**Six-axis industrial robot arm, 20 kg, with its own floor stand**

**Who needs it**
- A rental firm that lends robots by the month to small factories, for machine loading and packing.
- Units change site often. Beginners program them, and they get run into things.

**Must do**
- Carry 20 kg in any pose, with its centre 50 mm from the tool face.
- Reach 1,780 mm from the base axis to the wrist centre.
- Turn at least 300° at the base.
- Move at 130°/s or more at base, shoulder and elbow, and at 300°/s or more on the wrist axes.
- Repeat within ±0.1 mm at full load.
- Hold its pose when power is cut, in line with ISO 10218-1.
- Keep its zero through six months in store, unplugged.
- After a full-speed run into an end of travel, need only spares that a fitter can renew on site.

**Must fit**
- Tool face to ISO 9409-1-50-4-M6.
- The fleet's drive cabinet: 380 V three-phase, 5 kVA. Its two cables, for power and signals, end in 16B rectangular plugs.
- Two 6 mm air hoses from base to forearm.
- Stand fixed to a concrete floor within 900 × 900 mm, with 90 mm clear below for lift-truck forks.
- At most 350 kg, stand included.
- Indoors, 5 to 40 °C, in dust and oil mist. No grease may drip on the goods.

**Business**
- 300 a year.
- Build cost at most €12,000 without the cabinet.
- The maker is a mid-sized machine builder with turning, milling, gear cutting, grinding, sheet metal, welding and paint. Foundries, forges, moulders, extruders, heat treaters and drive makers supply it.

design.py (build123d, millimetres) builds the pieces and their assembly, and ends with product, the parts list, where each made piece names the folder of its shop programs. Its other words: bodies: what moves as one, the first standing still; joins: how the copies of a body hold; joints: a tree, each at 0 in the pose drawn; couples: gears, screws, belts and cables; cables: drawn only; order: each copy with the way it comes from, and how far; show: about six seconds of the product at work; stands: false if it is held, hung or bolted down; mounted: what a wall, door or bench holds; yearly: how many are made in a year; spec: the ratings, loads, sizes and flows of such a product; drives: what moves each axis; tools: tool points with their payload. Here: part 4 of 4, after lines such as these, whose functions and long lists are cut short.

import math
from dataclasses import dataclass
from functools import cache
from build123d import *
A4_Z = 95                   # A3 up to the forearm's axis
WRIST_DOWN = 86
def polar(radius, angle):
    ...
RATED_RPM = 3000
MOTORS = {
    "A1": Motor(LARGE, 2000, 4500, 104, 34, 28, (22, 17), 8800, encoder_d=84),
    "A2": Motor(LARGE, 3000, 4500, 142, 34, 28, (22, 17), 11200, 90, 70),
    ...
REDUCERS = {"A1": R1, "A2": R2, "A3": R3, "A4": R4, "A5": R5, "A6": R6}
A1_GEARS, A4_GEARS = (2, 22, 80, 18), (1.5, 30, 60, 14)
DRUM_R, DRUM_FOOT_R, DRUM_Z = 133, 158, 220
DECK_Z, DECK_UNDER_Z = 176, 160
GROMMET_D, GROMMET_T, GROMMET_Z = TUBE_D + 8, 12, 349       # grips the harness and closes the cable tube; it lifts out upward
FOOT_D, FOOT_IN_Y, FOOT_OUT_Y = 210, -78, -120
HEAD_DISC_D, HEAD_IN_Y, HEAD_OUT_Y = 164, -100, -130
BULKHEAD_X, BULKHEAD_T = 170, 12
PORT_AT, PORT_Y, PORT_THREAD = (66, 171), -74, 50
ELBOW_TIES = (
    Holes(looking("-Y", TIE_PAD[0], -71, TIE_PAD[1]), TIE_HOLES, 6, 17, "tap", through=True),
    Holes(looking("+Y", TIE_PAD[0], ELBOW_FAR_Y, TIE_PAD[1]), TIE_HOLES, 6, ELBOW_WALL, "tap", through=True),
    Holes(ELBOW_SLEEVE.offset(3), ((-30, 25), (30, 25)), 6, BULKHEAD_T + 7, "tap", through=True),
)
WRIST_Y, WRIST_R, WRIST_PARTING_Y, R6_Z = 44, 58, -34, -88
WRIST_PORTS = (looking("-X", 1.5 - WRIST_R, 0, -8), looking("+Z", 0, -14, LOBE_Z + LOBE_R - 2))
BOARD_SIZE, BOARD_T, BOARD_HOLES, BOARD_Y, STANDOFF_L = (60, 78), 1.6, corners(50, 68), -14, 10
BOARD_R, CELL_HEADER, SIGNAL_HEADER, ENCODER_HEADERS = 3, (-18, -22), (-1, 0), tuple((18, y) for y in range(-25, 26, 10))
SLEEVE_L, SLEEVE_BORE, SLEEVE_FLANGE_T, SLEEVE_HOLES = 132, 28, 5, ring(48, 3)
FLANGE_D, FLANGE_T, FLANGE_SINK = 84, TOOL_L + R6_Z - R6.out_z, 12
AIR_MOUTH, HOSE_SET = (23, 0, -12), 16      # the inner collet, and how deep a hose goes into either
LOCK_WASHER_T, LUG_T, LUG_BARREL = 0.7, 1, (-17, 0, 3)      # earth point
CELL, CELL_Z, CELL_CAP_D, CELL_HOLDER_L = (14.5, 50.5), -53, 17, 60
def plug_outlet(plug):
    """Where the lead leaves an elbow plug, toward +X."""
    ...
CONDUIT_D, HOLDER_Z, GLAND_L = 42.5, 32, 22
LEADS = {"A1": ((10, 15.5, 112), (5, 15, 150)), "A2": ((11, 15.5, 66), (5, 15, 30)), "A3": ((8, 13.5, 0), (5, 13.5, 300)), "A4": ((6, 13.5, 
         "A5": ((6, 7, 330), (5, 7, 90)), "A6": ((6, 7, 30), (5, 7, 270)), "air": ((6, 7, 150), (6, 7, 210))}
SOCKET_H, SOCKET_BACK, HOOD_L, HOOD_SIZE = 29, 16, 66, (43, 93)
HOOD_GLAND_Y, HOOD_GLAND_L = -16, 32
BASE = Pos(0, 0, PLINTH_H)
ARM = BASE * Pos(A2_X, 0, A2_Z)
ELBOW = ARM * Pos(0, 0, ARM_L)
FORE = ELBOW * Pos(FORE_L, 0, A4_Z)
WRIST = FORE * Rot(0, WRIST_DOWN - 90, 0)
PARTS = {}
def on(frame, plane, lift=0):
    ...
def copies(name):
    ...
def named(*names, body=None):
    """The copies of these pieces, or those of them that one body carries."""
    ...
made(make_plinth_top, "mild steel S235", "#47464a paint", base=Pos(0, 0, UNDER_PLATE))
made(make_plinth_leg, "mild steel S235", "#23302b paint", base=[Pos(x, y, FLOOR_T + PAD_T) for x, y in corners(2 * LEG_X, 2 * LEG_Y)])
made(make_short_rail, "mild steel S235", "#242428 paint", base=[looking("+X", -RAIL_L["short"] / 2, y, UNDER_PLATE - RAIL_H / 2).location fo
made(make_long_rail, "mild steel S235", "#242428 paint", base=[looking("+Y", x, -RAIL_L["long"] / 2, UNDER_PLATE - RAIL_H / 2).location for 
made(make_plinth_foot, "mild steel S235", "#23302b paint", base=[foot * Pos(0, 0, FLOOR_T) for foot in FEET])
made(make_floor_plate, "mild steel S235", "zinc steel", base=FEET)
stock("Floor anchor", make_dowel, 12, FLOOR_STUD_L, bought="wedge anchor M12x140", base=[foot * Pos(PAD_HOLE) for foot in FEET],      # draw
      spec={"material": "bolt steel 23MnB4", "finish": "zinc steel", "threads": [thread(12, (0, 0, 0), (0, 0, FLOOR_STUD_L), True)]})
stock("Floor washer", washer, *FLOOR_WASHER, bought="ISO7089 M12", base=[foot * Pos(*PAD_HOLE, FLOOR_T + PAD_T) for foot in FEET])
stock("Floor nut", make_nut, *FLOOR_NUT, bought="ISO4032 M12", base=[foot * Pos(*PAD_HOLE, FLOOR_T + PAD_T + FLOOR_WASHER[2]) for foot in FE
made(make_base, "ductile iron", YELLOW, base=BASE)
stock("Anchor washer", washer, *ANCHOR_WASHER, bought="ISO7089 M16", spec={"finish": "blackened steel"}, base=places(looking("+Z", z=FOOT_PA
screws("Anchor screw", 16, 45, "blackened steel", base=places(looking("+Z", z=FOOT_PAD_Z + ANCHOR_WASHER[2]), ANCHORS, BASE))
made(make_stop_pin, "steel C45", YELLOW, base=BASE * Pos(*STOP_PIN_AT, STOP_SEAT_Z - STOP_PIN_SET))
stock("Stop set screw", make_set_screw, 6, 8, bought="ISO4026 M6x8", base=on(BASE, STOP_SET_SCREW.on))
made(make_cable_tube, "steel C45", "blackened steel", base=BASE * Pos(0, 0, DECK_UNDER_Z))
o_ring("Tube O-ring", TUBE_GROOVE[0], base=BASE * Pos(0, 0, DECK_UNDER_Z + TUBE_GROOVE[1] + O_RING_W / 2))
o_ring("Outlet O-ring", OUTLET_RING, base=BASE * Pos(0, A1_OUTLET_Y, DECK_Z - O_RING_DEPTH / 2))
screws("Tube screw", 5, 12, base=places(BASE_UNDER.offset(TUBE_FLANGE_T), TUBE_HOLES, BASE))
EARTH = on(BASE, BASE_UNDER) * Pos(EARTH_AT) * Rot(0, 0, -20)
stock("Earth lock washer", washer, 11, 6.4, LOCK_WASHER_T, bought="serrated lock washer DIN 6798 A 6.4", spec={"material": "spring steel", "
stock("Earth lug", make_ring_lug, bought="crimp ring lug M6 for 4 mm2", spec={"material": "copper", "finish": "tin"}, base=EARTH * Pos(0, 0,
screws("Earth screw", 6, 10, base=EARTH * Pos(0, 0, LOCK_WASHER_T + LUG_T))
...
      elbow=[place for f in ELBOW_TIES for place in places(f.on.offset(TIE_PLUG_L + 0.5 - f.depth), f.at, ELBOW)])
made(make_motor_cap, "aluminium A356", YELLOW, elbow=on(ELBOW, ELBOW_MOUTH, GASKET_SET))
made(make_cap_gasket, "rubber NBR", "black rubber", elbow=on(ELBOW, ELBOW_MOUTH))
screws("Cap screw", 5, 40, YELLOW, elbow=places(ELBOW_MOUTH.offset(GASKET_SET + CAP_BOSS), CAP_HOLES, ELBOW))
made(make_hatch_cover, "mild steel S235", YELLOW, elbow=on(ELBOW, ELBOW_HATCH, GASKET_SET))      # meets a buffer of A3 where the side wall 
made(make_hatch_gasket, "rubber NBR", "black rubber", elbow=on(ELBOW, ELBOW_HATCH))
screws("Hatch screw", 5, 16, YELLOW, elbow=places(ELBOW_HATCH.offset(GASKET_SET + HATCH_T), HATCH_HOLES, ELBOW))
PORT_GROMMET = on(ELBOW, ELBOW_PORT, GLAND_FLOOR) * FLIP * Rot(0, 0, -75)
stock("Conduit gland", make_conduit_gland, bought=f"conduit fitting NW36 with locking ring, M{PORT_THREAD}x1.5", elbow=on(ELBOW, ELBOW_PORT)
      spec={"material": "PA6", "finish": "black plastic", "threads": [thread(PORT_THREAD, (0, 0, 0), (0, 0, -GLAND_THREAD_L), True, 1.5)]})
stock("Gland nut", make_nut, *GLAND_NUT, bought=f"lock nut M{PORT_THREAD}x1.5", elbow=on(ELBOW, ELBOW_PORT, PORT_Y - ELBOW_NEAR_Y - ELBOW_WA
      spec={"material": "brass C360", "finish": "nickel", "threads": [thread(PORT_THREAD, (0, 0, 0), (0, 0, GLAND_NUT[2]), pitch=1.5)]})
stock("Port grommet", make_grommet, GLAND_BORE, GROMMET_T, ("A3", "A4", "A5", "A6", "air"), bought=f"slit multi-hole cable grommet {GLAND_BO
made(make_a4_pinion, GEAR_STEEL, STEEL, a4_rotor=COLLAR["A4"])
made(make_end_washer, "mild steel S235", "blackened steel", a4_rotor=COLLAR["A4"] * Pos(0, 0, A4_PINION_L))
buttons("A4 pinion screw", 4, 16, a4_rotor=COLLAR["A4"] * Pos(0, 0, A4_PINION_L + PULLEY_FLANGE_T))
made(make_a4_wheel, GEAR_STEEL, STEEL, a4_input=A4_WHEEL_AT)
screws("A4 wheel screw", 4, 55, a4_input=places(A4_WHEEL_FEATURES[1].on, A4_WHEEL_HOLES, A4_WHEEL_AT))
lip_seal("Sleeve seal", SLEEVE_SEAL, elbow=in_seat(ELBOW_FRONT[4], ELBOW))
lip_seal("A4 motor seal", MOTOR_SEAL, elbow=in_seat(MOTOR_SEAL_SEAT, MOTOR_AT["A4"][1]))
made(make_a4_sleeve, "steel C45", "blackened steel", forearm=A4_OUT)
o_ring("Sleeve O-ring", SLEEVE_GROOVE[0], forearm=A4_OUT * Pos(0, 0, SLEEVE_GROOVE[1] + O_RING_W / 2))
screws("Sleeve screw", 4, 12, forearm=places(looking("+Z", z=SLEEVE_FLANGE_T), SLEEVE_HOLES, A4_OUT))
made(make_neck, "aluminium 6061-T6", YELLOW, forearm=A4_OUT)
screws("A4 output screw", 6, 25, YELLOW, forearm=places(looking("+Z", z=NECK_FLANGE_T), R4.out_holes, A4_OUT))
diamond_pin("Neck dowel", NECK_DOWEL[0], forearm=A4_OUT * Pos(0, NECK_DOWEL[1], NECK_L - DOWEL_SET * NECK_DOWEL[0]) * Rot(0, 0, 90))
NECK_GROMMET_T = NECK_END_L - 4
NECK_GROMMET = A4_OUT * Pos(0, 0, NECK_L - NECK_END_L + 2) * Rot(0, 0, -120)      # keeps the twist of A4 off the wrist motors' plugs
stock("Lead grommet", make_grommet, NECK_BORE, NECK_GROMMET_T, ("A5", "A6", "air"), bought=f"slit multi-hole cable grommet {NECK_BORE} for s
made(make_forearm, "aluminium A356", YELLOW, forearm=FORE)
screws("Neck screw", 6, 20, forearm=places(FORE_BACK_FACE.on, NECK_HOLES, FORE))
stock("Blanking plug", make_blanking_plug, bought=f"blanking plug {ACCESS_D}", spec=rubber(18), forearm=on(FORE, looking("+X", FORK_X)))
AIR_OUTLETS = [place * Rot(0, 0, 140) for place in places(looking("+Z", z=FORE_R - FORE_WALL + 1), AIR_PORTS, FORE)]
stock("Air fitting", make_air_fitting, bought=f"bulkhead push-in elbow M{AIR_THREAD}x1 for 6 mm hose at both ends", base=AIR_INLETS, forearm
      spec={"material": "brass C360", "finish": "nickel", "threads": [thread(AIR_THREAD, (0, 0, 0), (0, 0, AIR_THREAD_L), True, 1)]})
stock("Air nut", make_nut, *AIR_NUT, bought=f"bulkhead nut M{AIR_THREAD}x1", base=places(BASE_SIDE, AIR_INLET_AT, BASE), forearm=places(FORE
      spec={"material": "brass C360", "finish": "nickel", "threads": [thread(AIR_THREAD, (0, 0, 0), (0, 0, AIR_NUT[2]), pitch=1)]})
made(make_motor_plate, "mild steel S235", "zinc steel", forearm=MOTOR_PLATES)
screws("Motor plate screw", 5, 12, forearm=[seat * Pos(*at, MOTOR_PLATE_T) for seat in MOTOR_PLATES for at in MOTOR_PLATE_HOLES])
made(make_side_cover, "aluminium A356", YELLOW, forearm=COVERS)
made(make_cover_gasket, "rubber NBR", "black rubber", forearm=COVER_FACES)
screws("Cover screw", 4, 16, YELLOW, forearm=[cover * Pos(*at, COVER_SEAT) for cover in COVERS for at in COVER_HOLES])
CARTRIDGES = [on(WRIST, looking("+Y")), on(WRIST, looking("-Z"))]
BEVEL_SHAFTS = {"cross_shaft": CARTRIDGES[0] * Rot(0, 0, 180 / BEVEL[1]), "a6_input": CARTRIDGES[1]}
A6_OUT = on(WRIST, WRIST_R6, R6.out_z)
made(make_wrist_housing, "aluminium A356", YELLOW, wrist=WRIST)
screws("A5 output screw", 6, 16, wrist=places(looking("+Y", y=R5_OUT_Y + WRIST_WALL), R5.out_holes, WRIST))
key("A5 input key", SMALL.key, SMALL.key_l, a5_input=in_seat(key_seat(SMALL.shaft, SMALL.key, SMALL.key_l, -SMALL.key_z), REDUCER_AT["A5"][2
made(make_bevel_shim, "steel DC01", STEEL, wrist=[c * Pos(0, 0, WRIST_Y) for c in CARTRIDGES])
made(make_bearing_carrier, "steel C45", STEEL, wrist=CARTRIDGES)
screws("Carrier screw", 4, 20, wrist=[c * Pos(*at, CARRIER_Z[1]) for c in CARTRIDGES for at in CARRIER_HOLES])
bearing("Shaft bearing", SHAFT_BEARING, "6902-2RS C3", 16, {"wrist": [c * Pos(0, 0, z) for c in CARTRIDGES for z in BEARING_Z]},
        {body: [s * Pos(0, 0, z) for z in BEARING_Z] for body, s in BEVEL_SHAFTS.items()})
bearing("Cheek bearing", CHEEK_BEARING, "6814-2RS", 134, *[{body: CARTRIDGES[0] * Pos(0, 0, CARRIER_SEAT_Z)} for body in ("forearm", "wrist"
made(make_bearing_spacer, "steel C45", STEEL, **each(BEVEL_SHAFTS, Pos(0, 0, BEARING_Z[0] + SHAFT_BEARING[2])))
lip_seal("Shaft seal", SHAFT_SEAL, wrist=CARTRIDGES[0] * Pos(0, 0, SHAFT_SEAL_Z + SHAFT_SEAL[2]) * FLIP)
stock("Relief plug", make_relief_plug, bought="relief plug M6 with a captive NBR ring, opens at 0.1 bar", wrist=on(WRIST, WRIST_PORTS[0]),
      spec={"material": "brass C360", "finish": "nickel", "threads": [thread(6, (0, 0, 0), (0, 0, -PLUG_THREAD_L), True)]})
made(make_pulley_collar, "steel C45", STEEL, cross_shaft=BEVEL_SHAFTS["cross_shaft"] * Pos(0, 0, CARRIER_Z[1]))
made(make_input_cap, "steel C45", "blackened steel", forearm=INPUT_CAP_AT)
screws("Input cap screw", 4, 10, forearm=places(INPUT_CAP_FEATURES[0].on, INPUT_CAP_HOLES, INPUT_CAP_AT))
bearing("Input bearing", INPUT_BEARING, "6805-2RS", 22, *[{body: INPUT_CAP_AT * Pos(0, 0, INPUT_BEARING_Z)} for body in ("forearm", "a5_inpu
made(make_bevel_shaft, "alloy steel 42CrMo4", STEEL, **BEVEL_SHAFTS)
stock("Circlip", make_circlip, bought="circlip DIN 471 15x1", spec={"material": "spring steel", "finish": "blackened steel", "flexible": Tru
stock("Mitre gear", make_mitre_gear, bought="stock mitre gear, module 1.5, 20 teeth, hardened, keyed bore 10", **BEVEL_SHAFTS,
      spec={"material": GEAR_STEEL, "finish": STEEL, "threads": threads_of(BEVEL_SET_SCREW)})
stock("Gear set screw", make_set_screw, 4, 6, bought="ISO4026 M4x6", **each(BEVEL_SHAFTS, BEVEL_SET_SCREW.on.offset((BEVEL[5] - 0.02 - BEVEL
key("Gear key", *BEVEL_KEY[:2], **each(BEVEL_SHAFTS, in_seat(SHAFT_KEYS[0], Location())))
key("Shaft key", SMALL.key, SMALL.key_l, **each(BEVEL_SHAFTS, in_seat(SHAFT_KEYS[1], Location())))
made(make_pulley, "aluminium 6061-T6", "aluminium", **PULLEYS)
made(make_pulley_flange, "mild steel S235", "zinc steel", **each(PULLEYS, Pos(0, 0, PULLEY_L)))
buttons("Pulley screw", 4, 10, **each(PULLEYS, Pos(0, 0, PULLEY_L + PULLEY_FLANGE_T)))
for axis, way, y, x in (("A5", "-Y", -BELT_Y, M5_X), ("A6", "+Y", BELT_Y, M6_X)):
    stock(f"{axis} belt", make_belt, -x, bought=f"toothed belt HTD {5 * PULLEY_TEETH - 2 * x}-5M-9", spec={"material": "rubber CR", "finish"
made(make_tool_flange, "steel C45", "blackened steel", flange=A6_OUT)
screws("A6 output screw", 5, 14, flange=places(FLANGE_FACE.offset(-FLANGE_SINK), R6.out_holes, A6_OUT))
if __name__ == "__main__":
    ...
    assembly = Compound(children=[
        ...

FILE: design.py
        *copies("Stop set screw"),  # Stop set screw
        *copies("Cable tube"),  # Cable tube
        *copies("Tube O-ring"),  # Tube O-ring
        *copies("Outlet O-ring"),  # Outlet O-ring
        *copies("Tube screw"),  # Tube screw
        *copies("Clamp pillar"),  # Clamp pillar
        *copies("Clamp saddle"),  # Clamp saddle
        *copies("Saddle screw"),  # Saddle screw
        *copies("Clamp cap"),  # Clamp cap
        *copies("Clamp screw"),  # Clamp screw
        *copies("Harness grommet"),  # Harness grommet
        *copies("Earth lock washer"),  # Earth lock washer
        *copies("Earth lug"),  # Earth lug
        *copies("Earth screw"),  # Earth screw
        *copies("Connector plate"),  # Connector plate
        *copies("Plate gasket"),  # Plate gasket
        *copies("Plate screw"),  # Plate screw
        *copies("Supply socket"),  # Supply socket
        *copies("Supply hood"),  # Supply hood
        *copies("Signal socket"),  # Signal socket
        *copies("Signal hood"),  # Signal hood
        *copies("Socket screw"),  # Socket screw
        *copies("Standoff"),  # Standoff
        *copies("Battery board"),  # Battery board
        *copies("Board screw"),  # Board screw
        *copies("Cell holder"),  # Cell holder
        *copies("Cell nut"),  # Cell nut
        *copies("Cell cap"),  # Cell cap
        *copies("Back-up cell"),  # Back-up cell
        *copies("A1 motor stator"),  # A1 motor stator
        *copies("A1 motor rotor"),  # A1 motor rotor
        *copies("A1 motor brake"),  # A1 motor brake
        *copies("A1 motor encoder"),  # A1 motor encoder
        *copies("A1 motor plug"),  # A1 motor plug
        *copies("A1 encoder plug"),  # A1 encoder plug
        *copies("A1 motor key"),  # A1 motor key
        *copies("A1 motor screw"),  # A1 motor screw
        *copies("A1 motor O-ring"),  # A1 motor O-ring
        *copies("A2 motor stator"),  # A2 motor stator
        *copies("A2 motor rotor"),  # A2 motor rotor
        *copies("A2 motor brake"),  # A2 motor brake
        *copies("A2 motor encoder"),  # A2 motor encoder
        *copies("A2 motor plug"),  # A2 motor plug
        *copies("A2 encoder plug"),  # A2 encoder plug
        *copies("A2 motor key"),  # A2 motor key
        *copies("A2 motor screw"),  # A2 motor screw
        *copies("A2 motor O-ring"),  # A2 motor O-ring
        *copies("A3 motor stator"),  # A3 motor stator
        *copies("A3 motor rotor"),  # A3 motor rotor
        *copies("A3 motor brake"),  # A3 motor brake
        *copies("A3 motor encoder"),  # A3 motor encoder
        *copies("A3 motor plug"),  # A3 motor plug
        *copies("A3 encoder plug"),  # A3 encoder plug
        *copies("A3 motor key"),  # A3 motor key
        *copies("A3 motor screw"),  # A3 motor screw
        *copies("A3 motor O-ring"),  # A3 motor O-ring
        *copies("A4 motor stator"),  # A4 motor stator
        *copies("A4 motor rotor"),  # A4 motor rotor
        *copies("A4 motor brake"),  # A4 motor brake
        *copies("A4 motor encoder"),  # A4 motor encoder
        *copies("A4 motor plug"),  # A4 motor plug
        *copies("A4 encoder plug"),  # A4 encoder plug
        *copies("A4 motor key"),  # A4 motor key
        *copies("A4 motor screw"),  # A4 motor screw
        *copies("A4 motor O-ring"),  # A4 motor O-ring
        *copies("A5 motor stator"),  # A5 motor stator
        *copies("A5 motor rotor"),  # A5 motor rotor
        *copies("A5 motor brake"),  # A5 motor brake
        *copies("A5 motor encoder"),  # A5 motor encoder
        *copies("A5 motor plug"),  # A5 motor plug
        *copies("A5 encoder plug"),  # A5 encoder plug
        *copies("A5 motor key"),  # A5 motor key
        *copies("A5 motor screw"),  # A5 motor screw
        *copies("A6 motor stator"),  # A6 motor stator
        *copies("A6 motor rotor"),  # A6 motor rotor
        *copies("A6 motor brake"),  # A6 motor brake
        *copies("A6 motor encoder"),  # A6 motor encoder
        *copies("A6 motor plug"),  # A6 motor plug
        *copies("A6 encoder plug"),  # A6 encoder plug
        *copies("A6 motor key"),  # A6 motor key
        *copies("A6 motor screw"),  # A6 motor screw
        *copies("A1 reducer case"),  # A1 reducer case
        *copies("A1 reducer output"),  # A1 reducer output
        *copies("A1 reducer input"),  # A1 reducer input
        *copies("A1 case screw"),  # A1 case screw
        *copies("A1 reducer O-ring"),  # A1 reducer O-ring
        *copies("A1 dowel"),  # A1 dowel
        *copies("A2 reducer case"),  # A2 reducer case
        *copies("A2 reducer output"),  # A2 reducer output
        *copies("A2 reducer input"),  # A2 reducer input
        *copies("A2 case screw"),  # A2 case screw
        *copies("A2 reducer O-ring"),  # A2 reducer O-ring
        *copies("A2 dowel"),  # A2 dowel
        *copies("A3 reducer case"),  # A3 reducer case
        *copies("A3 reducer output"),  # A3 reducer output
        *copies("A3 reducer input"),  # A3 reducer input
        *copies("A3 case screw"),  # A3 case screw
        *copies("A3 reducer O-ring"),  # A3 reducer O-ring
        *copies("A3 dowel"),  # A3 dowel
        *copies("A4 reducer case"),  # A4 reducer case
        *copies("A4 reducer output"),  # A4 reducer output
        *copies("A4 reducer input"),  # A4 reducer input
        *copies("A4 case screw"),  # A4 case screw
        *copies("A4 reducer O-ring"),  # A4 reducer O-ring
        *copies("A4 dowel"),  # A4 dowel
        *copies("A5 reducer case"),  # A5 reducer case
        *copies("A5 reducer output"),  # A5 reducer output
        *copies("A5 reducer input"),  # A5 reducer input
        *copies("A5 case screw"),  # A5 case screw
        *copies("A6 reducer case"),  # A6 reducer case
        *copies("A6 reducer output"),  # A6 reducer output
        *copies("A6 reducer input"),  # A6 reducer input
        *copies("A6 case screw"),  # A6 case screw
        *copies("A6 reducer O-ring"),  # A6 reducer O-ring
        *copies("A6 dowel"),  # A6 dowel
        *copies("Turret"),  # Turret
        *copies("A1 output screw"),  # A1 output screw
        *copies("Centre gear"),  # Centre gear
        *copies("Centre gear screw"),  # Centre gear screw
        *copies("A1 pinion"),  # A1 pinion
        *copies("Input pinion"),  # Input pinion
        *copies("Pinion seal washer"),  # Pinion seal washer
        *copies("Pinion screw"),  # Pinion screw
        *copies("Tube seal"),  # Tube seal
        *copies("Hub seal"),  # Hub seal
        *copies("Input seal"),  # Input seal
        *copies("Stop dog"),  # Stop dog
        *copies("Dog screw"),  # Dog screw
        *copies("Buffer"),  # Buffer
        *copies("Buffer plate"),  # Buffer plate
        *copies("Buffer screw"),  # Buffer screw
        *copies("Conduit holder"),  # Conduit holder
        *copies("Holder screw"),  # Holder screw
        *copies("Grease nipple"),  # Grease nipple
        *copies("Grease plug"),  # Grease plug
        *copies("Lower arm"),  # Lower arm
        *copies("A2 output washer"),  # A2 output washer
        *copies("A2 output screw"),  # A2 output screw
        *copies("A3 output washer"),  # A3 output washer
        *copies("A3 output screw"),  # A3 output screw
        *copies("Elbow housing"),  # Elbow housing
        *copies("Screw plug"),  # Screw plug
        *copies("Motor cap"),  # Motor cap
        *copies("Cap gasket"),  # Cap gasket
        *copies("Cap screw"),  # Cap screw
        *copies("Hatch cover"),  # Hatch cover
        *copies("Hatch gasket"),  # Hatch gasket
        *copies("Hatch screw"),  # Hatch screw
        *copies("Conduit gland"),  # Conduit gland
        *copies("Gland nut"),  # Gland nut
        *copies("Port grommet"),  # Port grommet
        *copies("A4 pinion"),  # A4 pinion
        *copies("End washer"),  # End washer
        *copies("A4 pinion screw"),  # A4 pinion screw
        *copies("A4 wheel"),  # A4 wheel
        *copies("A4 wheel screw"),  # A4 wheel screw
        *copies("Sleeve seal"),  # Sleeve seal
        *copies("A4 motor seal"),  # A4 motor seal
        *copies("A4 sleeve"),  # A4 sleeve
        *copies("Sleeve O-ring"),  # Sleeve O-ring
        *copies("Sleeve screw"),  # Sleeve screw
        *copies("Neck"),  # Neck
        *copies("A4 output screw"),  # A4 output screw
        *copies("Neck dowel"),  # Neck dowel
        *copies("Lead grommet"),  # Lead grommet
        *copies("Forearm"),  # Forearm
        *copies("Neck screw"),  # Neck screw
        *copies("Blanking plug"),  # Blanking plug
        *copies("Air fitting"),  # Air fitting
        *copies("Air nut"),  # Air nut
        *copies("Motor plate"),  # Motor plate
        *copies("Motor plate screw"),  # Motor plate screw
        *copies("Side cover"),  # Side cover
        *copies("Cover gasket"),  # Cover gasket
        *copies("Cover screw"),  # Cover screw
        *copies("Wrist housing"),  # Wrist housing
        *copies("A5 output screw"),  # A5 output screw
        *copies("A5 input key"),  # A5 input key
        *copies("Bevel shim"),  # Bevel shim
        *copies("Bearing carrier"),  # Bearing carrier
        *copies("Carrier screw"),  # Carrier screw
        *copies("Shaft bearing outer"),  # Shaft bearing outer
        *copies("Shaft bearing inner"),  # Shaft bearing inner
        *copies("Cheek bearing outer"),  # Cheek bearing outer
        *copies("Cheek bearing inner"),  # Cheek bearing inner
        *copies("Bearing spacer"),  # Bearing spacer
        *copies("Shaft seal"),  # Shaft seal
        *copies("Relief plug"),  # Relief plug
        *copies("Pulley collar"),  # Pulley collar
        *copies("Input cap"),  # Input cap
        *copies("Input cap screw"),  # Input cap screw
        *copies("Input bearing outer"),  # Input bearing outer
        *copies("Input bearing inner"),  # Input bearing inner
        *copies("Bevel shaft"),  # Bevel shaft
        *copies("Circlip"),  # Circlip
        *copies("Mitre gear"),  # Mitre gear
        *copies("Gear set screw"),  # Gear set screw
        *copies("Gear key"),  # Gear key
        *copies("Shaft key"),  # Shaft key
        *copies("Pulley"),  # Pulley
        *copies("Pulley flange"),  # Pulley flange
        *copies("Pulley screw"),  # Pulley screw
        *copies("A5 belt"),  # A5 belt
        *copies("A6 belt"),  # A6 belt
        *copies("Tool flange"),  # Tool flange
        *copies("A6 output screw"),  # A6 output screw
    ])


# ================================================================ cables
def point(frame, x=0, y=0, z=0):
    return (frame * Pos(x, y, z)).position


def heading(frame, x=0, y=0, z=0):
    return (point(frame, x, y, z) - point(frame)).normalized()


def back(way):
    return tuple(-v for v in way)


def along(body, frame, *rows):
    """Stations of a cable on one body, from (point, direction) rows."""
    return [[body, point(frame, *at), heading(frame, *way)] for at, way in rows]


def gripped(body, grommet, lane, length=GROMMET_T):
    """A lead in its hole (radius, angle) of a grommet."""
    return along(body, grommet, *[((*polar(*lane), z), Z) for z in (0, length)])


def in_lane(start, route, end, lane):
    """Its place in the bundle from one grommet to the next; their turn against each other is spread along the way."""
    across, last, planes = heading(start, *X), heading(start, *Z), []
    for _, at, way in [*route, (None, point(end), heading(end, *Z))]:
        across, last = across - (last + way) * (across.dot(way) / (1 + last.dot(way))), way
        planes.append(Plane(at, across, way))
    step = across.get_signed_angle(heading(end, *X), last) / len(route)
    return [[body, planes[k].from_local_coords(polar(lane[0], lane[1] + (k + 1) * step)), way] for k, (body, _, way) in enumerate(route)]


def harness(name, lane):
    """The way that a lead shares with the others: up the column, along the conduit and through A4, as far as it goes; the hoses pass beside the base's clamp."""
    low, high = GROMMETS.values()
    found = gripped("base", low, lane) * (name != "air") + in_lane(low, COLUMN, high, lane) + gripped("turret", high, lane)
    if name not in ("A1", "A2"):
        found += in_lane(high, CONDUIT[:-1], PORT_GROMMET, lane) + gripped("elbow", PORT_GROMMET, lane)
    if name in ("A5", "A6", "air"):
        found += in_lane(PORT_GROMMET, THROUGH_A4, NECK_GROMMET, lane) + gripped("forearm", NECK_GROMMET, lane, NECK_GROMMET_T)
    return found


def in_collet(body, fitting, way):
    """The end of a hose, pushed home into a fitting; way: X out of it, REAR into it."""
    ends = [((AIR_MOUTH[0] - depth, *AIR_MOUTH[1:]), way) for depth in (HOSE_SET, 0)]
    return along(body, fitting, *ends[::way[0]])


def into_plug(axis, k):
    return along(MOTOR_AT[axis][0], PLUGS[axis][k], (plug_outlet(MOTORS[axis].plugs[k]), REAR))


def lead(d, finish, *stretches):
    return {"d": d, "finish": finish, "through": [station for stretch in stretches for station in stretch]}


X, Y, Z = (1, 0, 0), (0, 1, 0), (0, 0, 1)
REAR, NEAR, DOWN = back(X), back(Y), back(Z)
# a slack loop at A2 and at A3, and the run up the inside of the lower arm
CONDUIT = [
    *along("turret", HOLDERS[0], ((0, 10, HOLDER_Z), NEAR), ((0, -10, HOLDER_Z), NEAR)),
    *along("turret", BASE, ((100, -168, 376), X)),
    *along("lower_arm", HOLDERS[1], ((0, -10, HOLDER_Z), Y)),
    *along("lower_arm", ARM, ((12, -158, 300), Z), ((12, -160, 560), Z)),
    *along("lower_arm", HOLDERS[2], ((0, 6, HOLDER_Z), Y)),
    *along("elbow", ELBOW, ((-50, -184, 62), (-0.2, -0.15, 1)), ((12, -182, 165), (0.8, 0.55, 0.35)), ((PORT_AT[0], PORT_Y - GLAND_L, PORT_AT[1]), Y), ((PORT_AT[0], PORT_Y - 4, PORT_AT[1]), Y)),
]
# between the base's clamp and the turret's grommet a metre of harness lies free, in one turn round the drum: A1 twists it by 165 degrees a metre,
# and the connector plate can be drawn out by 150 with everything plugged in
COLUMN = along("base", BASE, ((-74, 48, 72), (0.5, 0.8, -0.2)), ((16, 110, 46), (1, 0, -0.2)), ((116, 0, 28), NEAR), ((16, -112, 26), REAR), ((-58, -52, 44), (0.1, 1, 0.4)), ((0, 0, DECK_UNDER_Z - 10), Z))
# the wrist's leads make one turn in the elbow, so that A4 twists their 0.7 m by 245 degrees a metre; all leads are rated for 360
THROUGH_A4 = [*along("elbow", ELBOW, ((91, -41, 170), (1, 0, -0.1)), ((155, -41, 96), DOWN), ((136, -8, 7), (-0.7, 1, -0.1)), ((82, 27, 52), (-0.2, 0, 1)), ((124, -2, 97), X), ((BULKHEAD_X - 4, 0, A4_Z), X)),
              *along("forearm", A4_OUT, ((0, 0, SLEEVE_FLANGE_T + 5), Z))]
# power lead, then encoder lead: the last stretch to the plug; those of A4 have a loop, so that its motor is plugged in outside the hatch
BRANCHES = {
    "A1": (along("turret", BASE, ((-37, 23, 394), (-1, 0.2, 0)), ((-144, 21, 422), (-1, -0.1, 0.9)), ((-147, 24, 470), (0.8, 0.4, 1))),
           along("turret", BASE, ((-45, 24, 419), (-1, 0.3, 0.2)), ((-198, 30, 516), Z), ((-140, 26, 556), X))),
    "A2": (along("turret", BASE, ((45, 25, 421), (1, 0, 0.6)), ((104, 90, 430), (0.3, 1, 0))),
           along("turret", BASE, ((45, 20, 436), (1, 0.2, 0.4)), ((100, 110, 452), (0.3, 1, 0)))),
    "A3": (along("elbow", ELBOW, ((49, -34, 186), (-1, 1, -0.2)), ((41, 8, 140), (0, 0.5, -1)), ((49, 57, 63), (0.1, 1, -0.3))),
           along("elbow", ELBOW, ((39, -41, 166), (-0.8, 1, -1)), ((33, 6, 112), (0.1, 1, -0.6)), ((37, 63, 72), (0.1, 1, -0.2)), ((49, 107, 59), (0.3, 1, -0.8)))),
    "A4": (along("elbow", ELBOW, ((63, -44, 137), DOWN), ((92, -51, 69), X), ((117, -54, 94), (-0.1, 0, 1))),
           along("elbow", ELBOW, ((45, -48, 148), (-0.3, 0, -1)), ((66, -54, 93), (1, 0, -0.1)), ((87, -51, 110), (0, 0.3, 1)))),
    "A5": (along("forearm", FORE, ((-304, 21, -38), (1, 0.2, -0.2)), ((-284, 24, -44), (1, 0.1, -0.1))), along("forearm", FORE, ((-316, 5, -38), (1, 0, -0.1)), ((-286, 13, -43), (1, 0.5, 0)))),
    "A6": (along("forearm", FORE, ((-315, -1, -43), (1, -0.1, 0)), ((-275, -10, -44), X)), along("forearm", FORE, ((-310, -16, -36), (1, 0, -0.1)), ((-266, -26, -44), (1, -0.1, 0)))),
    "air": (along("forearm", FORE, ((-313, 16, 39), (1, 0.1, 0.3)), ((-280, 12, 47), (1, -0.4, 0.2))), along("forearm", FORE, ((-313, 3, 39), (1, 0, 0.5)))),
}
SOCKET_PINS = ((-8, -8), (-8, -26), (8, -26), (-8, 10), (8, 10), (8, -8))
HOOD_OUTLET = (0, HOOD_GLAND_Y, SOCKET_H + HOOD_L + HOOD_GLAND_L)
# the conduit, the cabinet's two cables, the board's two leads and the earth wire; the cabinet's cables end on the floor
CABLES = [
    lead(CONDUIT_D, "black plastic", CONDUIT),
    lead(20, "black rubber", along("base", SOCKETS[0], (HOOD_OUTLET, Z)), along("base", Pos(), ((-500, -110, 215), (-0.45, -0.45, -0.8)), ((-580, -300, 10), (-0.2, -1, 0)))),
    lead(14, "black rubber", along("base", SOCKETS[1], (HOOD_OUTLET, Z)), along("base", Pos(), ((-540, -60, 170), (-0.5, -0.65, -0.55)), ((-680, -330, 7), (-0.4, -1, 0)))),
    lead(3, "red plastic", along("base", CELL_HOLDER, ((0, 0, -CELL_HOLDER_L), DOWN)), along("base", BOARD, ((CELL_HEADER[0] + 6, CELL_HEADER[1] - 14, 66), Y), ((*CELL_HEADER, BOARD_T), DOWN))),
    lead(7, "grey plastic", along("base", SOCKETS[1], ((0, 14, -SOCKET_BACK), DOWN)), along("base", BOARD, ((25, -14, 34), (-1, 0.5, 0)), ((*SIGNAL_HEADER, BOARD_T), DOWN))),
    lead(3.8, "green plastic", along("base", SOCKETS[0], ((0, 34, -SOCKET_BACK), DOWN)),
         along("base", BASE, ((-148, -64, 70), (1, 0, 0.3)), ((-44, -66, 124), (0, 1, 0.1)), ((-116, 30, 132), (-0.1, 1, 0.2))), along("base", EARTH * Pos(0, 0, LOCK_WASHER_T), (LUG_BARREL, (1, 0, -0.5)))),
]
for axis, pin, header in zip(MOTORS, SOCKET_PINS, ENCODER_HEADERS):
    starts = along("base", SOCKETS[0], ((*pin, -SOCKET_BACK), DOWN)), along("base", BOARD, ((*header, BOARD_T), Z))
    for k, ((d, *lane), finish) in enumerate(zip(LEADS[axis], ("black rubber", "light grey plastic"))):
        CABLES.append(lead(d, finish, starts[k], harness(axis, lane), BRANCHES[axis][k], into_plug(axis, k)))
# two air hoses for the tool, from the base to the top of the forearm
for inlet, outlet, branch, (d, *lane) in zip(AIR_INLETS, AIR_OUTLETS[::-1], BRANCHES["air"], LEADS["air"]):
    CABLES.append(lead(d, "blue plastic", in_collet("base", inlet, X), harness("air", lane), branch, in_collet("forearm", outlet, REAR)))


# ================================================================ order of assembly
def put(names, way=None, travel=60, **more):
    return {"put": names, **({"from": list(way), "travel": travel} if way else {}), **more}


def group(name, way, travel, *inside):
    """A unit that is built on the bench and then fitted."""
    flat = [step for item in inside for step in (item if isinstance(item, list) else [item])]
    return [{"group": name, "steps": flat}, put([f"@{name}"], way, travel)]

def motor_steps(axis):
    shaft = SHAFTS[axis]
    seals = [put(named(name), heading(shaft, *Z), 70) for name in (f"{axis} motor O-ring", f"{axis} motor seal") if name in PARTS]
    return [put(named(*[f"{axis} motor {piece}" for piece in ("stator", "rotor", "brake", "encoder")])), *seals, put(named(f"{axis} motor key"), heading(shaft, *X), 20)]


def plug_steps(axis, way=None):
    """Each plug is pushed straight onto its socket; way: the opening that it comes in by."""
    out = heading(PLUGS[axis][0], *Z)
    moves = {"path": [list(9 * out), list(130 * Vector(way))]} if way else {"way": out, "travel": 30}
    return [put(named(f"{axis} {name} plug"), **moves) for name in ("motor", "encoder")]


def geared_motor(axis, pinion_name, travel):
    """The motor with its pinion, its screws after it."""
    out, rotor = heading(SHAFTS[axis], *Z), f"{axis.lower()}_rotor"
    fixing = ("End washer", "A4 pinion screw") if axis == "A4" else ("Pinion seal washer", "Pinion screw")
    before, after = (plug_steps(axis), []) if axis == "A4" else ([], plug_steps(axis, Y if axis == "A3" else None))
    return [*group(f"{axis} motor", -out, travel, motor_steps(axis), before, *[put(named(name, body=rotor), out, 100) for name in (pinion_name, *fixing)]),
            put(named(f"{axis} motor screw"), -out, travel + 100), *after]


def belted_motor(axis, index):
    out = heading(SHAFTS[axis], *Z)
    return [*group(f"{axis} motor", out, 150, motor_steps(axis), put([f"Motor plate-{index + 1}"], out, 40), put(named(f"{axis} motor screw"), -out, 130)),
            put(named("Motor plate screw")[4 * index:4 * index + 4], out, 30)]


def reducer_steps(axis, *more):
    """The reducer with its seal, dowel and what else goes on before it, and its case screws."""
    out = heading(REDUCER_AT[axis][0][1], *Z)
    way = -out if axis == "A5" else out
    extras = [put(named(name), side, 70) for name, side in ((f"{axis} reducer O-ring", -out), (f"{axis} dowel", out)) if name in PARTS]
    return [*group(f"{axis} reducer", way, 130, put(named(*[f"{axis} reducer {piece}" for piece in ("case", "output", "input")])), *extras, *more),
            put(named(f"{axis} case screw"), way, 80)]


def cartridge(index, shaft):
    out, turned_with = heading(CARTRIDGES[index], *Z), BEVEL_SHAFTS[shaft]
    mine = lambda name: named(name, body=shaft)
    rings = lambda k: [f"Shaft bearing {ring_name}-{2 * index + k}" for ring_name in ("outer", "inner")]
    cheek = [put(named("Cheek bearing outer", "Cheek bearing inner"), -out, 40), put(named("Shaft seal"), out, 30)] * (index == 0)
    # each bearing is pressed by its inner ring onto the shaft; its outer ring slides into its seat
    return [*group(f"{shaft} cartridge", out, 110, put([f"Bearing carrier-{index + 1}"]), *cheek, put([f"Bevel shim-{index + 1}"], -out, 30),
                   group(f"{shaft} with bearing", -out, 70, put(mine("Bevel shaft")), put(rings(1), out, 60)),
                   put(mine("Bearing spacer"), out, 50), put(rings(2), out, 40), put(mine("Circlip") + mine("Pulley collar"), out, 30),
                   put(mine("Gear key") + mine("Shaft key"), heading(turned_with, *X), 60), put(mine("Mitre gear"), -out, 30),
                   put(mine("Gear set screw"), -heading(turned_with, *X), 20)),
            put(named("Carrier screw")[4 * index:4 * index + 4], out, 70)]


def belt_steps(axis, way, *shafts):
    both = lambda name: [copy for shaft in shafts for copy in named(name, body=shaft)]
    return [put(named(f"{axis} belt"), way, 20), put(both("Pulley flange"), way, 10), put(both("Pulley screw"), way, 20)]


def flat(*items):
    return [step for item in items for step in (item if isinstance(item, list) else [item])]


def buffer_steps(body, way):
    """Each buffer slides onto its seat from the side."""
    found, fixings = [], named("Buffer screw", body=body)
    for k, (seat, block, face) in enumerate(zip(BUFFERS[body], named("Buffer", body=body), named("Buffer plate", body=body))):
        out = heading(seat, *Z)
        found += [put([block, face], path=[list(2 * out), list(60 * Vector(way))]), put(fixings[2 * k:2 * k + 2], out, 70)]
    return found


TOOL_WAY = heading(A6_OUT, *Z)
ORDER = flat(
    put(named("Floor plate")),
    group("plinth", Z, 50, put(named("Plinth top")), put(named("Plinth leg"), DOWN, 20),
          put(named("Short rail"), DOWN, 180), put(named("Long rail"), DOWN, 180), put(named("Plinth foot"), DOWN, 20)),
    *[put(named(name), Z, 60) for name in ("Floor anchor", "Floor washer", "Floor nut")],
    group("column", Z, 60,
          put(named("Turret")), put(named("Tube seal"), DOWN, 130),
          reducer_steps("A1", put(named("Centre gear"), Z, 20), put(named("Centre gear screw"), Z, 50)),
          put(named("Stop dog"), DOWN, 40), put(named("Dog screw"), DOWN, 40),
          group("base", DOWN, 90, put(named("Base")), put(named("Outlet O-ring"), Z, 80)), put(named("A1 output screw"), DOWN, 200),
          group("cable tube", DOWN, 360, put(named("Cable tube")), put(named("Tube O-ring"), in_place="opened")), put(named("Tube screw"), DOWN, 180),
          *[put(named(name), DOWN, 180) for name in ("Earth lock washer", "Earth lug", "Earth screw")],
          put(named("Air fitting", body="base"), path=[[0, -30, 0], [0, 0, -130]]), put(named("Air nut", body="base"), Y, 30)),
    put(named("Anchor washer"), Z, 20), put(named("Anchor screw"), Z, 60), put(named("Stop pin"), Z, 100), put(named("Stop set screw"), REAR, 60),
    put(named("Grease plug", body="base"), Y, 20), put(named("Plate gasket"), REAR, 10),
    # the hoods come with the cabinet's cables and are latched on at the site; here they go in with their sockets
    group("connector plate", REAR, 70, put(named("Connector plate")), *[put(named(f"{use} socket", f"{use} hood"), REAR, 40) for use in INSERTS], put(named("Socket screw"), REAR, 110),
          put(named("Cell holder"), REAR, 180), put(named("Cell nut"), X, 70),
          put(named("Standoff"), X, 30), put(named("Battery board"), X, 30), put(named("Board screw"), X, 30),
          *[put(named(name), X, 30) for name in ("Clamp pillar", "Clamp saddle", "Saddle screw")],
          *[put(named(name, body="base"), Z, 50) for name in ("Harness grommet", "Clamp cap", "Clamp screw")]),
    put(named("Plate screw"), REAR, 130), put(named("Back-up cell"), REAR, 180), put(named("Cell cap"), REAR, 130),
    put(named("Harness grommet", body="turret"), path=[[0, 0, 30], [0, -130, 0]]), put(named("Grease plug", body="turret")[1:], Z, 30), put(["Conduit holder-1"], Z, 20), put(["Holder screw-1"], Z, 70),
    put(named("Hub seal"), Z, 30), geared_motor("A1", "A1 pinion", 130),
    reducer_steps("A2"), put(["Input seal-1"], Y, 30), put(["Grease nipple-1", "Grease plug-1"], Y, 20), geared_motor("A2", "Input pinion", 110),
    buffer_steps("turret", NEAR), group("lower arm", NEAR, 80, put(named("Lower arm")), buffer_steps("lower_arm", Y)),
    put(named("A2 output washer"), NEAR, 130), put(named("A2 output screw"), NEAR, 130),
    put(named("Conduit holder", body="lower_arm"), NEAR, 100), put(named("Holder screw", body="lower_arm"), NEAR, 100),
    group("elbow", Y, 60,
          put(named("Elbow housing")), *[put(named("Screw plug")[2 * k:2 * k + 2], f.on.z_dir, 90) for k, f in enumerate(ELBOW_TIES)],
          put(named("Conduit gland"), NEAR, 30), put(named("Gland nut"), path=[[0, 40, 0], [-110, 0, 0]]), put(named("Port grommet"), NEAR, 40),
          reducer_steps("A3"), put(["Input seal-2"], Y, 100), put(named("Grease nipple", body="elbow"), REAR, 40),
          *[put([plug], way, 40) for plug, way in zip(named("Grease plug", body="elbow"), (REAR, X, Y))],
          geared_motor("A3", "Input pinion", 170), put(named("Cap gasket"), Y, 110), put(named("Motor cap"), Y, 110), put(named("Cap screw"), Y, 110),
          put(named("Sleeve seal"), X, 90), geared_motor("A4", "A4 pinion", 220),
          reducer_steps("A4", put(named("A4 wheel"), REAR, 20), put(named("A4 wheel screw"), REAR, 70)),
          group("sleeve", X, 150, put(named("A4 sleeve")), put(named("Sleeve O-ring"), in_place="opened")),
          put(named("Sleeve screw"), X, 30),
          put(named("Hatch gasket"), REAR, 20), put(named("Hatch cover"), REAR, 20), put(named("Hatch screw"), REAR, 30)),
    put(named("A3 output washer"), NEAR, 110), put(named("A3 output screw"), NEAR, 110),
    put(named("Neck"), X, 30), put(named("A4 output screw"), X, 130), put(named("Neck dowel", "Lead grommet"), X, 30),
    put(named("Forearm"), X, 20), put(named("Neck screw"), X, 430), put(named("Blanking plug"), X, 220),
    put(named("Air fitting", body="forearm"), path=[[0, 0, -60], [0, -80, 0]]), put(named("Air nut", body="forearm"), Z, 30),
    group("wrist", X, 150, put(named("Wrist housing")), *[put([plug], heading(on(WRIST, port), *Z), 20) for plug, port in zip(named("Relief plug", "Grease plug", body="wrist"), WRIST_PORTS)]),
    reducer_steps("A5", put(named("A5 input key"), X, 20)), put(named("A5 output screw"), Y, 110), put(named("Input cap"), NEAR, 30), put(named("Input cap screw"), NEAR, 30),
    cartridge(1, "a6_input"), cartridge(0, "cross_shaft"),
    reducer_steps("A6"), put(named("Tool flange"), TOOL_WAY, 20), put(named("A6 output screw"), TOOL_WAY, 30),
    # the motor plates' screws are tightened only once the belts are on and tensioned; that has no step
    belted_motor("A5", 0), belted_motor("A6", 1), plug_steps("A5", Y), plug_steps("A6", NEAR),
    group("A5 input pulley", NEAR, 30, put(named("Pulley", body="a5_input")), put(named("Input bearing outer", "Input bearing inner"), Y, 10)), put(named("Pulley", body="a5_rotor"), NEAR, 30),
    put(named("Pulley", body="a6_rotor") + named("Pulley", body="cross_shaft"), Y, 30),
    belt_steps("A5", NEAR, "a5_rotor", "a5_input"), belt_steps("A6", Y, "a6_rotor", "cross_shaft"),
    put(["Cover gasket-1"], NEAR, 40), put(["Side cover-1"], NEAR, 40), put(named("Cover screw")[:5], NEAR, 40),
    put(["Cover gasket-2"], Y, 40), put(["Side cover-2"], Y, 40), put(named("Cover screw")[5:], Y, 40),
)


# ================================================================ the product
def hinge(name, fixed, moving, frame, way=Z, span=None):
    return {"name": name, "type": "hinge", "on": fixed, "moves": moving, "at": point(frame), "axis": heading(frame, *way), **({"range": span} if span else {})}


def geared(axis, follower):
    return {"follows": follower, "drive": axis, "ratio": -REDUCERS[axis].ratio, "between": named(f"{axis} reducer input", f"{axis} reducer output"), "unit": True}


def drive(axis, reducer_rated, peak, speed, **more):
    """Rated at the smaller of the reducer's rating and what the motor gives through the gearing."""
    _, pinion_teeth, wheel_teeth, _ = {"A1": A1_GEARS, "A4": A4_GEARS}.get(axis, (0, 1, 1, 0))
    motor_nm, efficiency = MOTORS[axis].watts / (RATED_RPM * math.pi / 30), 0.75 if "cycloidal" in REDUCERS[axis].kind else 0.7
    rated = min(reducer_rated, int(motor_nm * REDUCERS[axis].ratio * wheel_teeth / pinion_teeth * efficiency))
    return {"joint": axis, "by": named(f"{axis} motor stator", f"{axis} motor rotor"), "rated": rated, "peak": peak, "speed": speed, "brake": True, **more}


def pressed(pieces, hosts):
    return [[piece, host, "press"] for piece, host in zip(pieces, hosts)]


BODIES = dict.fromkeys(body for _, _, found in PARTS.values() for body, _ in found)
RAIL_LEGS = ((1, 3), (2, 4), (1, 2), (3, 4))
ROBOT_KG, PLINTH_KG = 185, 91

product = {
    "name": "Six-axis industrial robot arm, 20 kg",
    "yearly": 300,
    "pieces": {name: spec for name, (_, spec, _) in PARTS.items()},
    "bodies": {body: named(*PARTS, body=body) for body in BODIES},
    "joins": [
        # MAG fillet welds
        *[[copy, "Plinth top-1", "weld"] for copy in named("Plinth leg", "Short rail", "Long rail")],
        *[[rail, f"Plinth leg-{leg}", "weld"] for rail, legs in zip(named("Short rail", "Long rail"), RAIL_LEGS) for leg in legs],
        *[[leg, foot, "weld"] for leg, foot in zip(named("Plinth leg"), named("Plinth foot"))],
        *pressed(named("Tube seal", "Hub seal", "Input seal", "Sleeve seal", "Port grommet", "Blanking plug", "Lead grommet", "Neck dowel", "Shaft seal"),
                 named("Turret", "Turret", "Turret", "Elbow housing", "Elbow housing", "Conduit gland", "Forearm", "Neck", "Neck", "Bearing carrier")),
        # the dowels' shanks are m6 in H7, and go in with the head's lands square to the radius; drawn at their nominal size
        *pressed(named(*[f"{axis} dowel" for axis, r in REDUCERS.items() if r.dowel]), named(*[f"{axis} reducer output" for axis, r in REDUCERS.items() if r.dowel])),
        ["A4 motor seal-1", "A4 motor stator-1", "press"], ["Harness grommet-1", "Clamp saddle-1", "clamp"], ["Harness grommet-2", "Turret-1", "press"],
        *pressed(named("Shaft bearing inner"), [f"Bevel shaft-{k}" for k in (1, 1, 2, 2)]), ["Cheek bearing inner-1", "Bearing carrier-1", "press"],
        *[[face, block, "glue"] for face, block in zip(named("Buffer plate"), named("Buffer"))],
        ["Input bearing inner-1", *named("Pulley", body="a5_input"), "glue"],       # retaining compound
    ],
    # the controller also keeps the tool off the shoulder near -57 on A3, a folded wrist off the drum and the plinth past +65 on A2,
    # and the elbow off this low plinth's floor past +140 on A2, which a range can't say
    "joints": [
        hinge("A1", "base", "turret", BASE * Pos(0, 0, DRUM_Z), Z, [-165, 165]),
        hinge("A2", "turret", "lower_arm", ARM * Pos(0, FOOT_IN_Y), Y, [-85, 150]),
        hinge("A3", "lower_arm", "elbow", ELBOW * Pos(0, HEAD_IN_Y), NEAR, [-57, 120]),
        hinge("A4", "elbow", "forearm", A4_OUT, Z, [-170, 170]),
        hinge("A5", "forearm", "wrist", FORE, Y, [-130 - WRIST_DOWN, 130 - WRIST_DOWN]),
        hinge("A6", "wrist", "flange", A6_OUT, Z, [-360, 360]),
        *[hinge(f"{axis} rotor", MOTOR_AT[axis][0], f"{axis.lower()}_rotor", SHAFTS[axis]) for axis in MOTORS],
        hinge("A1 input", "turret", "a1_input", REDUCER_AT["A1"][2][1]),
        hinge("A4 input", "elbow", "a4_input", REDUCER_AT["A4"][2][1]),
        hinge("A5 input", "forearm", "a5_input", REDUCER_AT["A5"][2][1], DOWN),
        hinge("A6 input", "wrist", "a6_input", CARTRIDGES[1] * Pos(0, 0, WRIST_Y)),
        hinge("cross shaft", "wrist", "cross_shaft", CARTRIDGES[0] * Pos(0, 0, WRIST_Y)),
    ],
    "couples": [
        geared("A1", "A1 input"), geared("A2", "A2 rotor"), geared("A3", "A3 rotor"), geared("A4", "A4 input"), geared("A5", "A5 input"), geared("A6", "A6 input"),
        {"follows": "A1 rotor", "drive": "A1 input", "ratio": -A1_GEARS[2] / A1_GEARS[1], "between": named("A1 pinion", "Centre gear")},
        {"follows": "A4 rotor", "drive": "A4 input", "ratio": -A4_GEARS[2] / A4_GEARS[1], "between": named("A4 pinion", "A4 wheel")},
        {"follows": "A5 rotor", "drive": "A5 input", "between": ["Pulley-1", "Pulley-3"], "belt": "A5 belt-1"},
        {"follows": "cross shaft", "drive": "A6 input", "ratio": -1, "between": named("Mitre gear")},
        # the cross shaft lies on A5, so the A6 motor also turns once for each turn of A5; only its share of A6 is listed
        {"follows": "A6 rotor", "drive": "cross shaft", "between": ["Pulley-2", "Pulley-4"], "belt": "A6 belt-1"},
    ],
    "drives": [drive("A1", 980, 1200, 170), drive("A2", 1078, 1900, 150), drive("A3", 412, 800, 170),
               drive("A4", 54, 90, 340), drive("A5", 44, 90, 330), drive("A6", 21, 40, 500, **{"with": "A5"})],
    "tools": [{"on": "Tool flange-1", "at": point(A6_OUT, z=FLANGE_T + 50), "payload_kg": 20}],
    # Supply, from the cabinet through the two Han 16B connectors:
    #   380 V three-phase drive outputs with earth: power socket, one lead to each motor's brake section
    #   A1 to A3, 1.1 N m/A: their peaks take 12.0, 16.9 and 8.9 N m at the motor, so the drives give 11, 16 and 9 A, on cores of 1, 1.5 and 0.75 mm2; rated 5.8, 8.7 and 4.3 A
    #   A4 to A6, 0.8 N m/A: their peaks take 2.1, 1.6 and 1.1 N m, so the drives give 3, 3 and 2 A
    #   24 V brake outputs, 0.9 A (A1 to A3) and 0.4 A (A4 to A6), in the same leads; the cabinet's two-channel stop chain cuts drives and brakes
    #   each drive in the cabinet limits its motor's current and trips on overload
    #   5 V encoder supply, 0.15 A each, and the serial pairs: signal socket, battery board, one lead to each encoder
    #   3.6 V back-up, 0.3 mA: the cell in the connector plate, battery board, encoder leads; the board's capacitor bridges 15 minutes without the cell
    "cables": CABLES,
    # the leads come with their plugs and contact modules on: those of A1 and A2 go down the A1 tube, the others up it, through the conduit and the A4 sleeve,
    # one plug at a time and the hoses last; the slit grommets are then closed round them and pushed home; that has no step
    "order": ORDER,
    "show": [
        {"move": {"A1": -55, "A2": 40, "A3": -10, "A5": -46}, "seconds": 1.3},
        {"move": {"A2": 58, "A3": -4, "A5": -58, "A6": 90}, "seconds": 0.7},
        {"move": {"A1": 30, "A2": -10, "A3": 25, "A4": 90, "A5": -120, "A6": -90}, "seconds": 1.4},
        {"move": {"A1": 115, "A2": 50, "A3": 0, "A4": 0, "A5": -46, "A6": -270}, "seconds": 1.4},
        {"move": {"A1": 0, "A2": 0, "A3": 0, "A4": 0, "A5": 0, "A6": 0}, "seconds": 1.4},
    ],
    "stands": False,
    "mounted": named("Floor plate", "Floor anchor"),
    "spec": {"grams": 1000 * (ROBOT_KG + PLINTH_KG), "volts": 380, "watts": 5000, "mates": [["Tool flange-1", "PCD 50"]]},     # volts and watts are the cabinet's supply
}
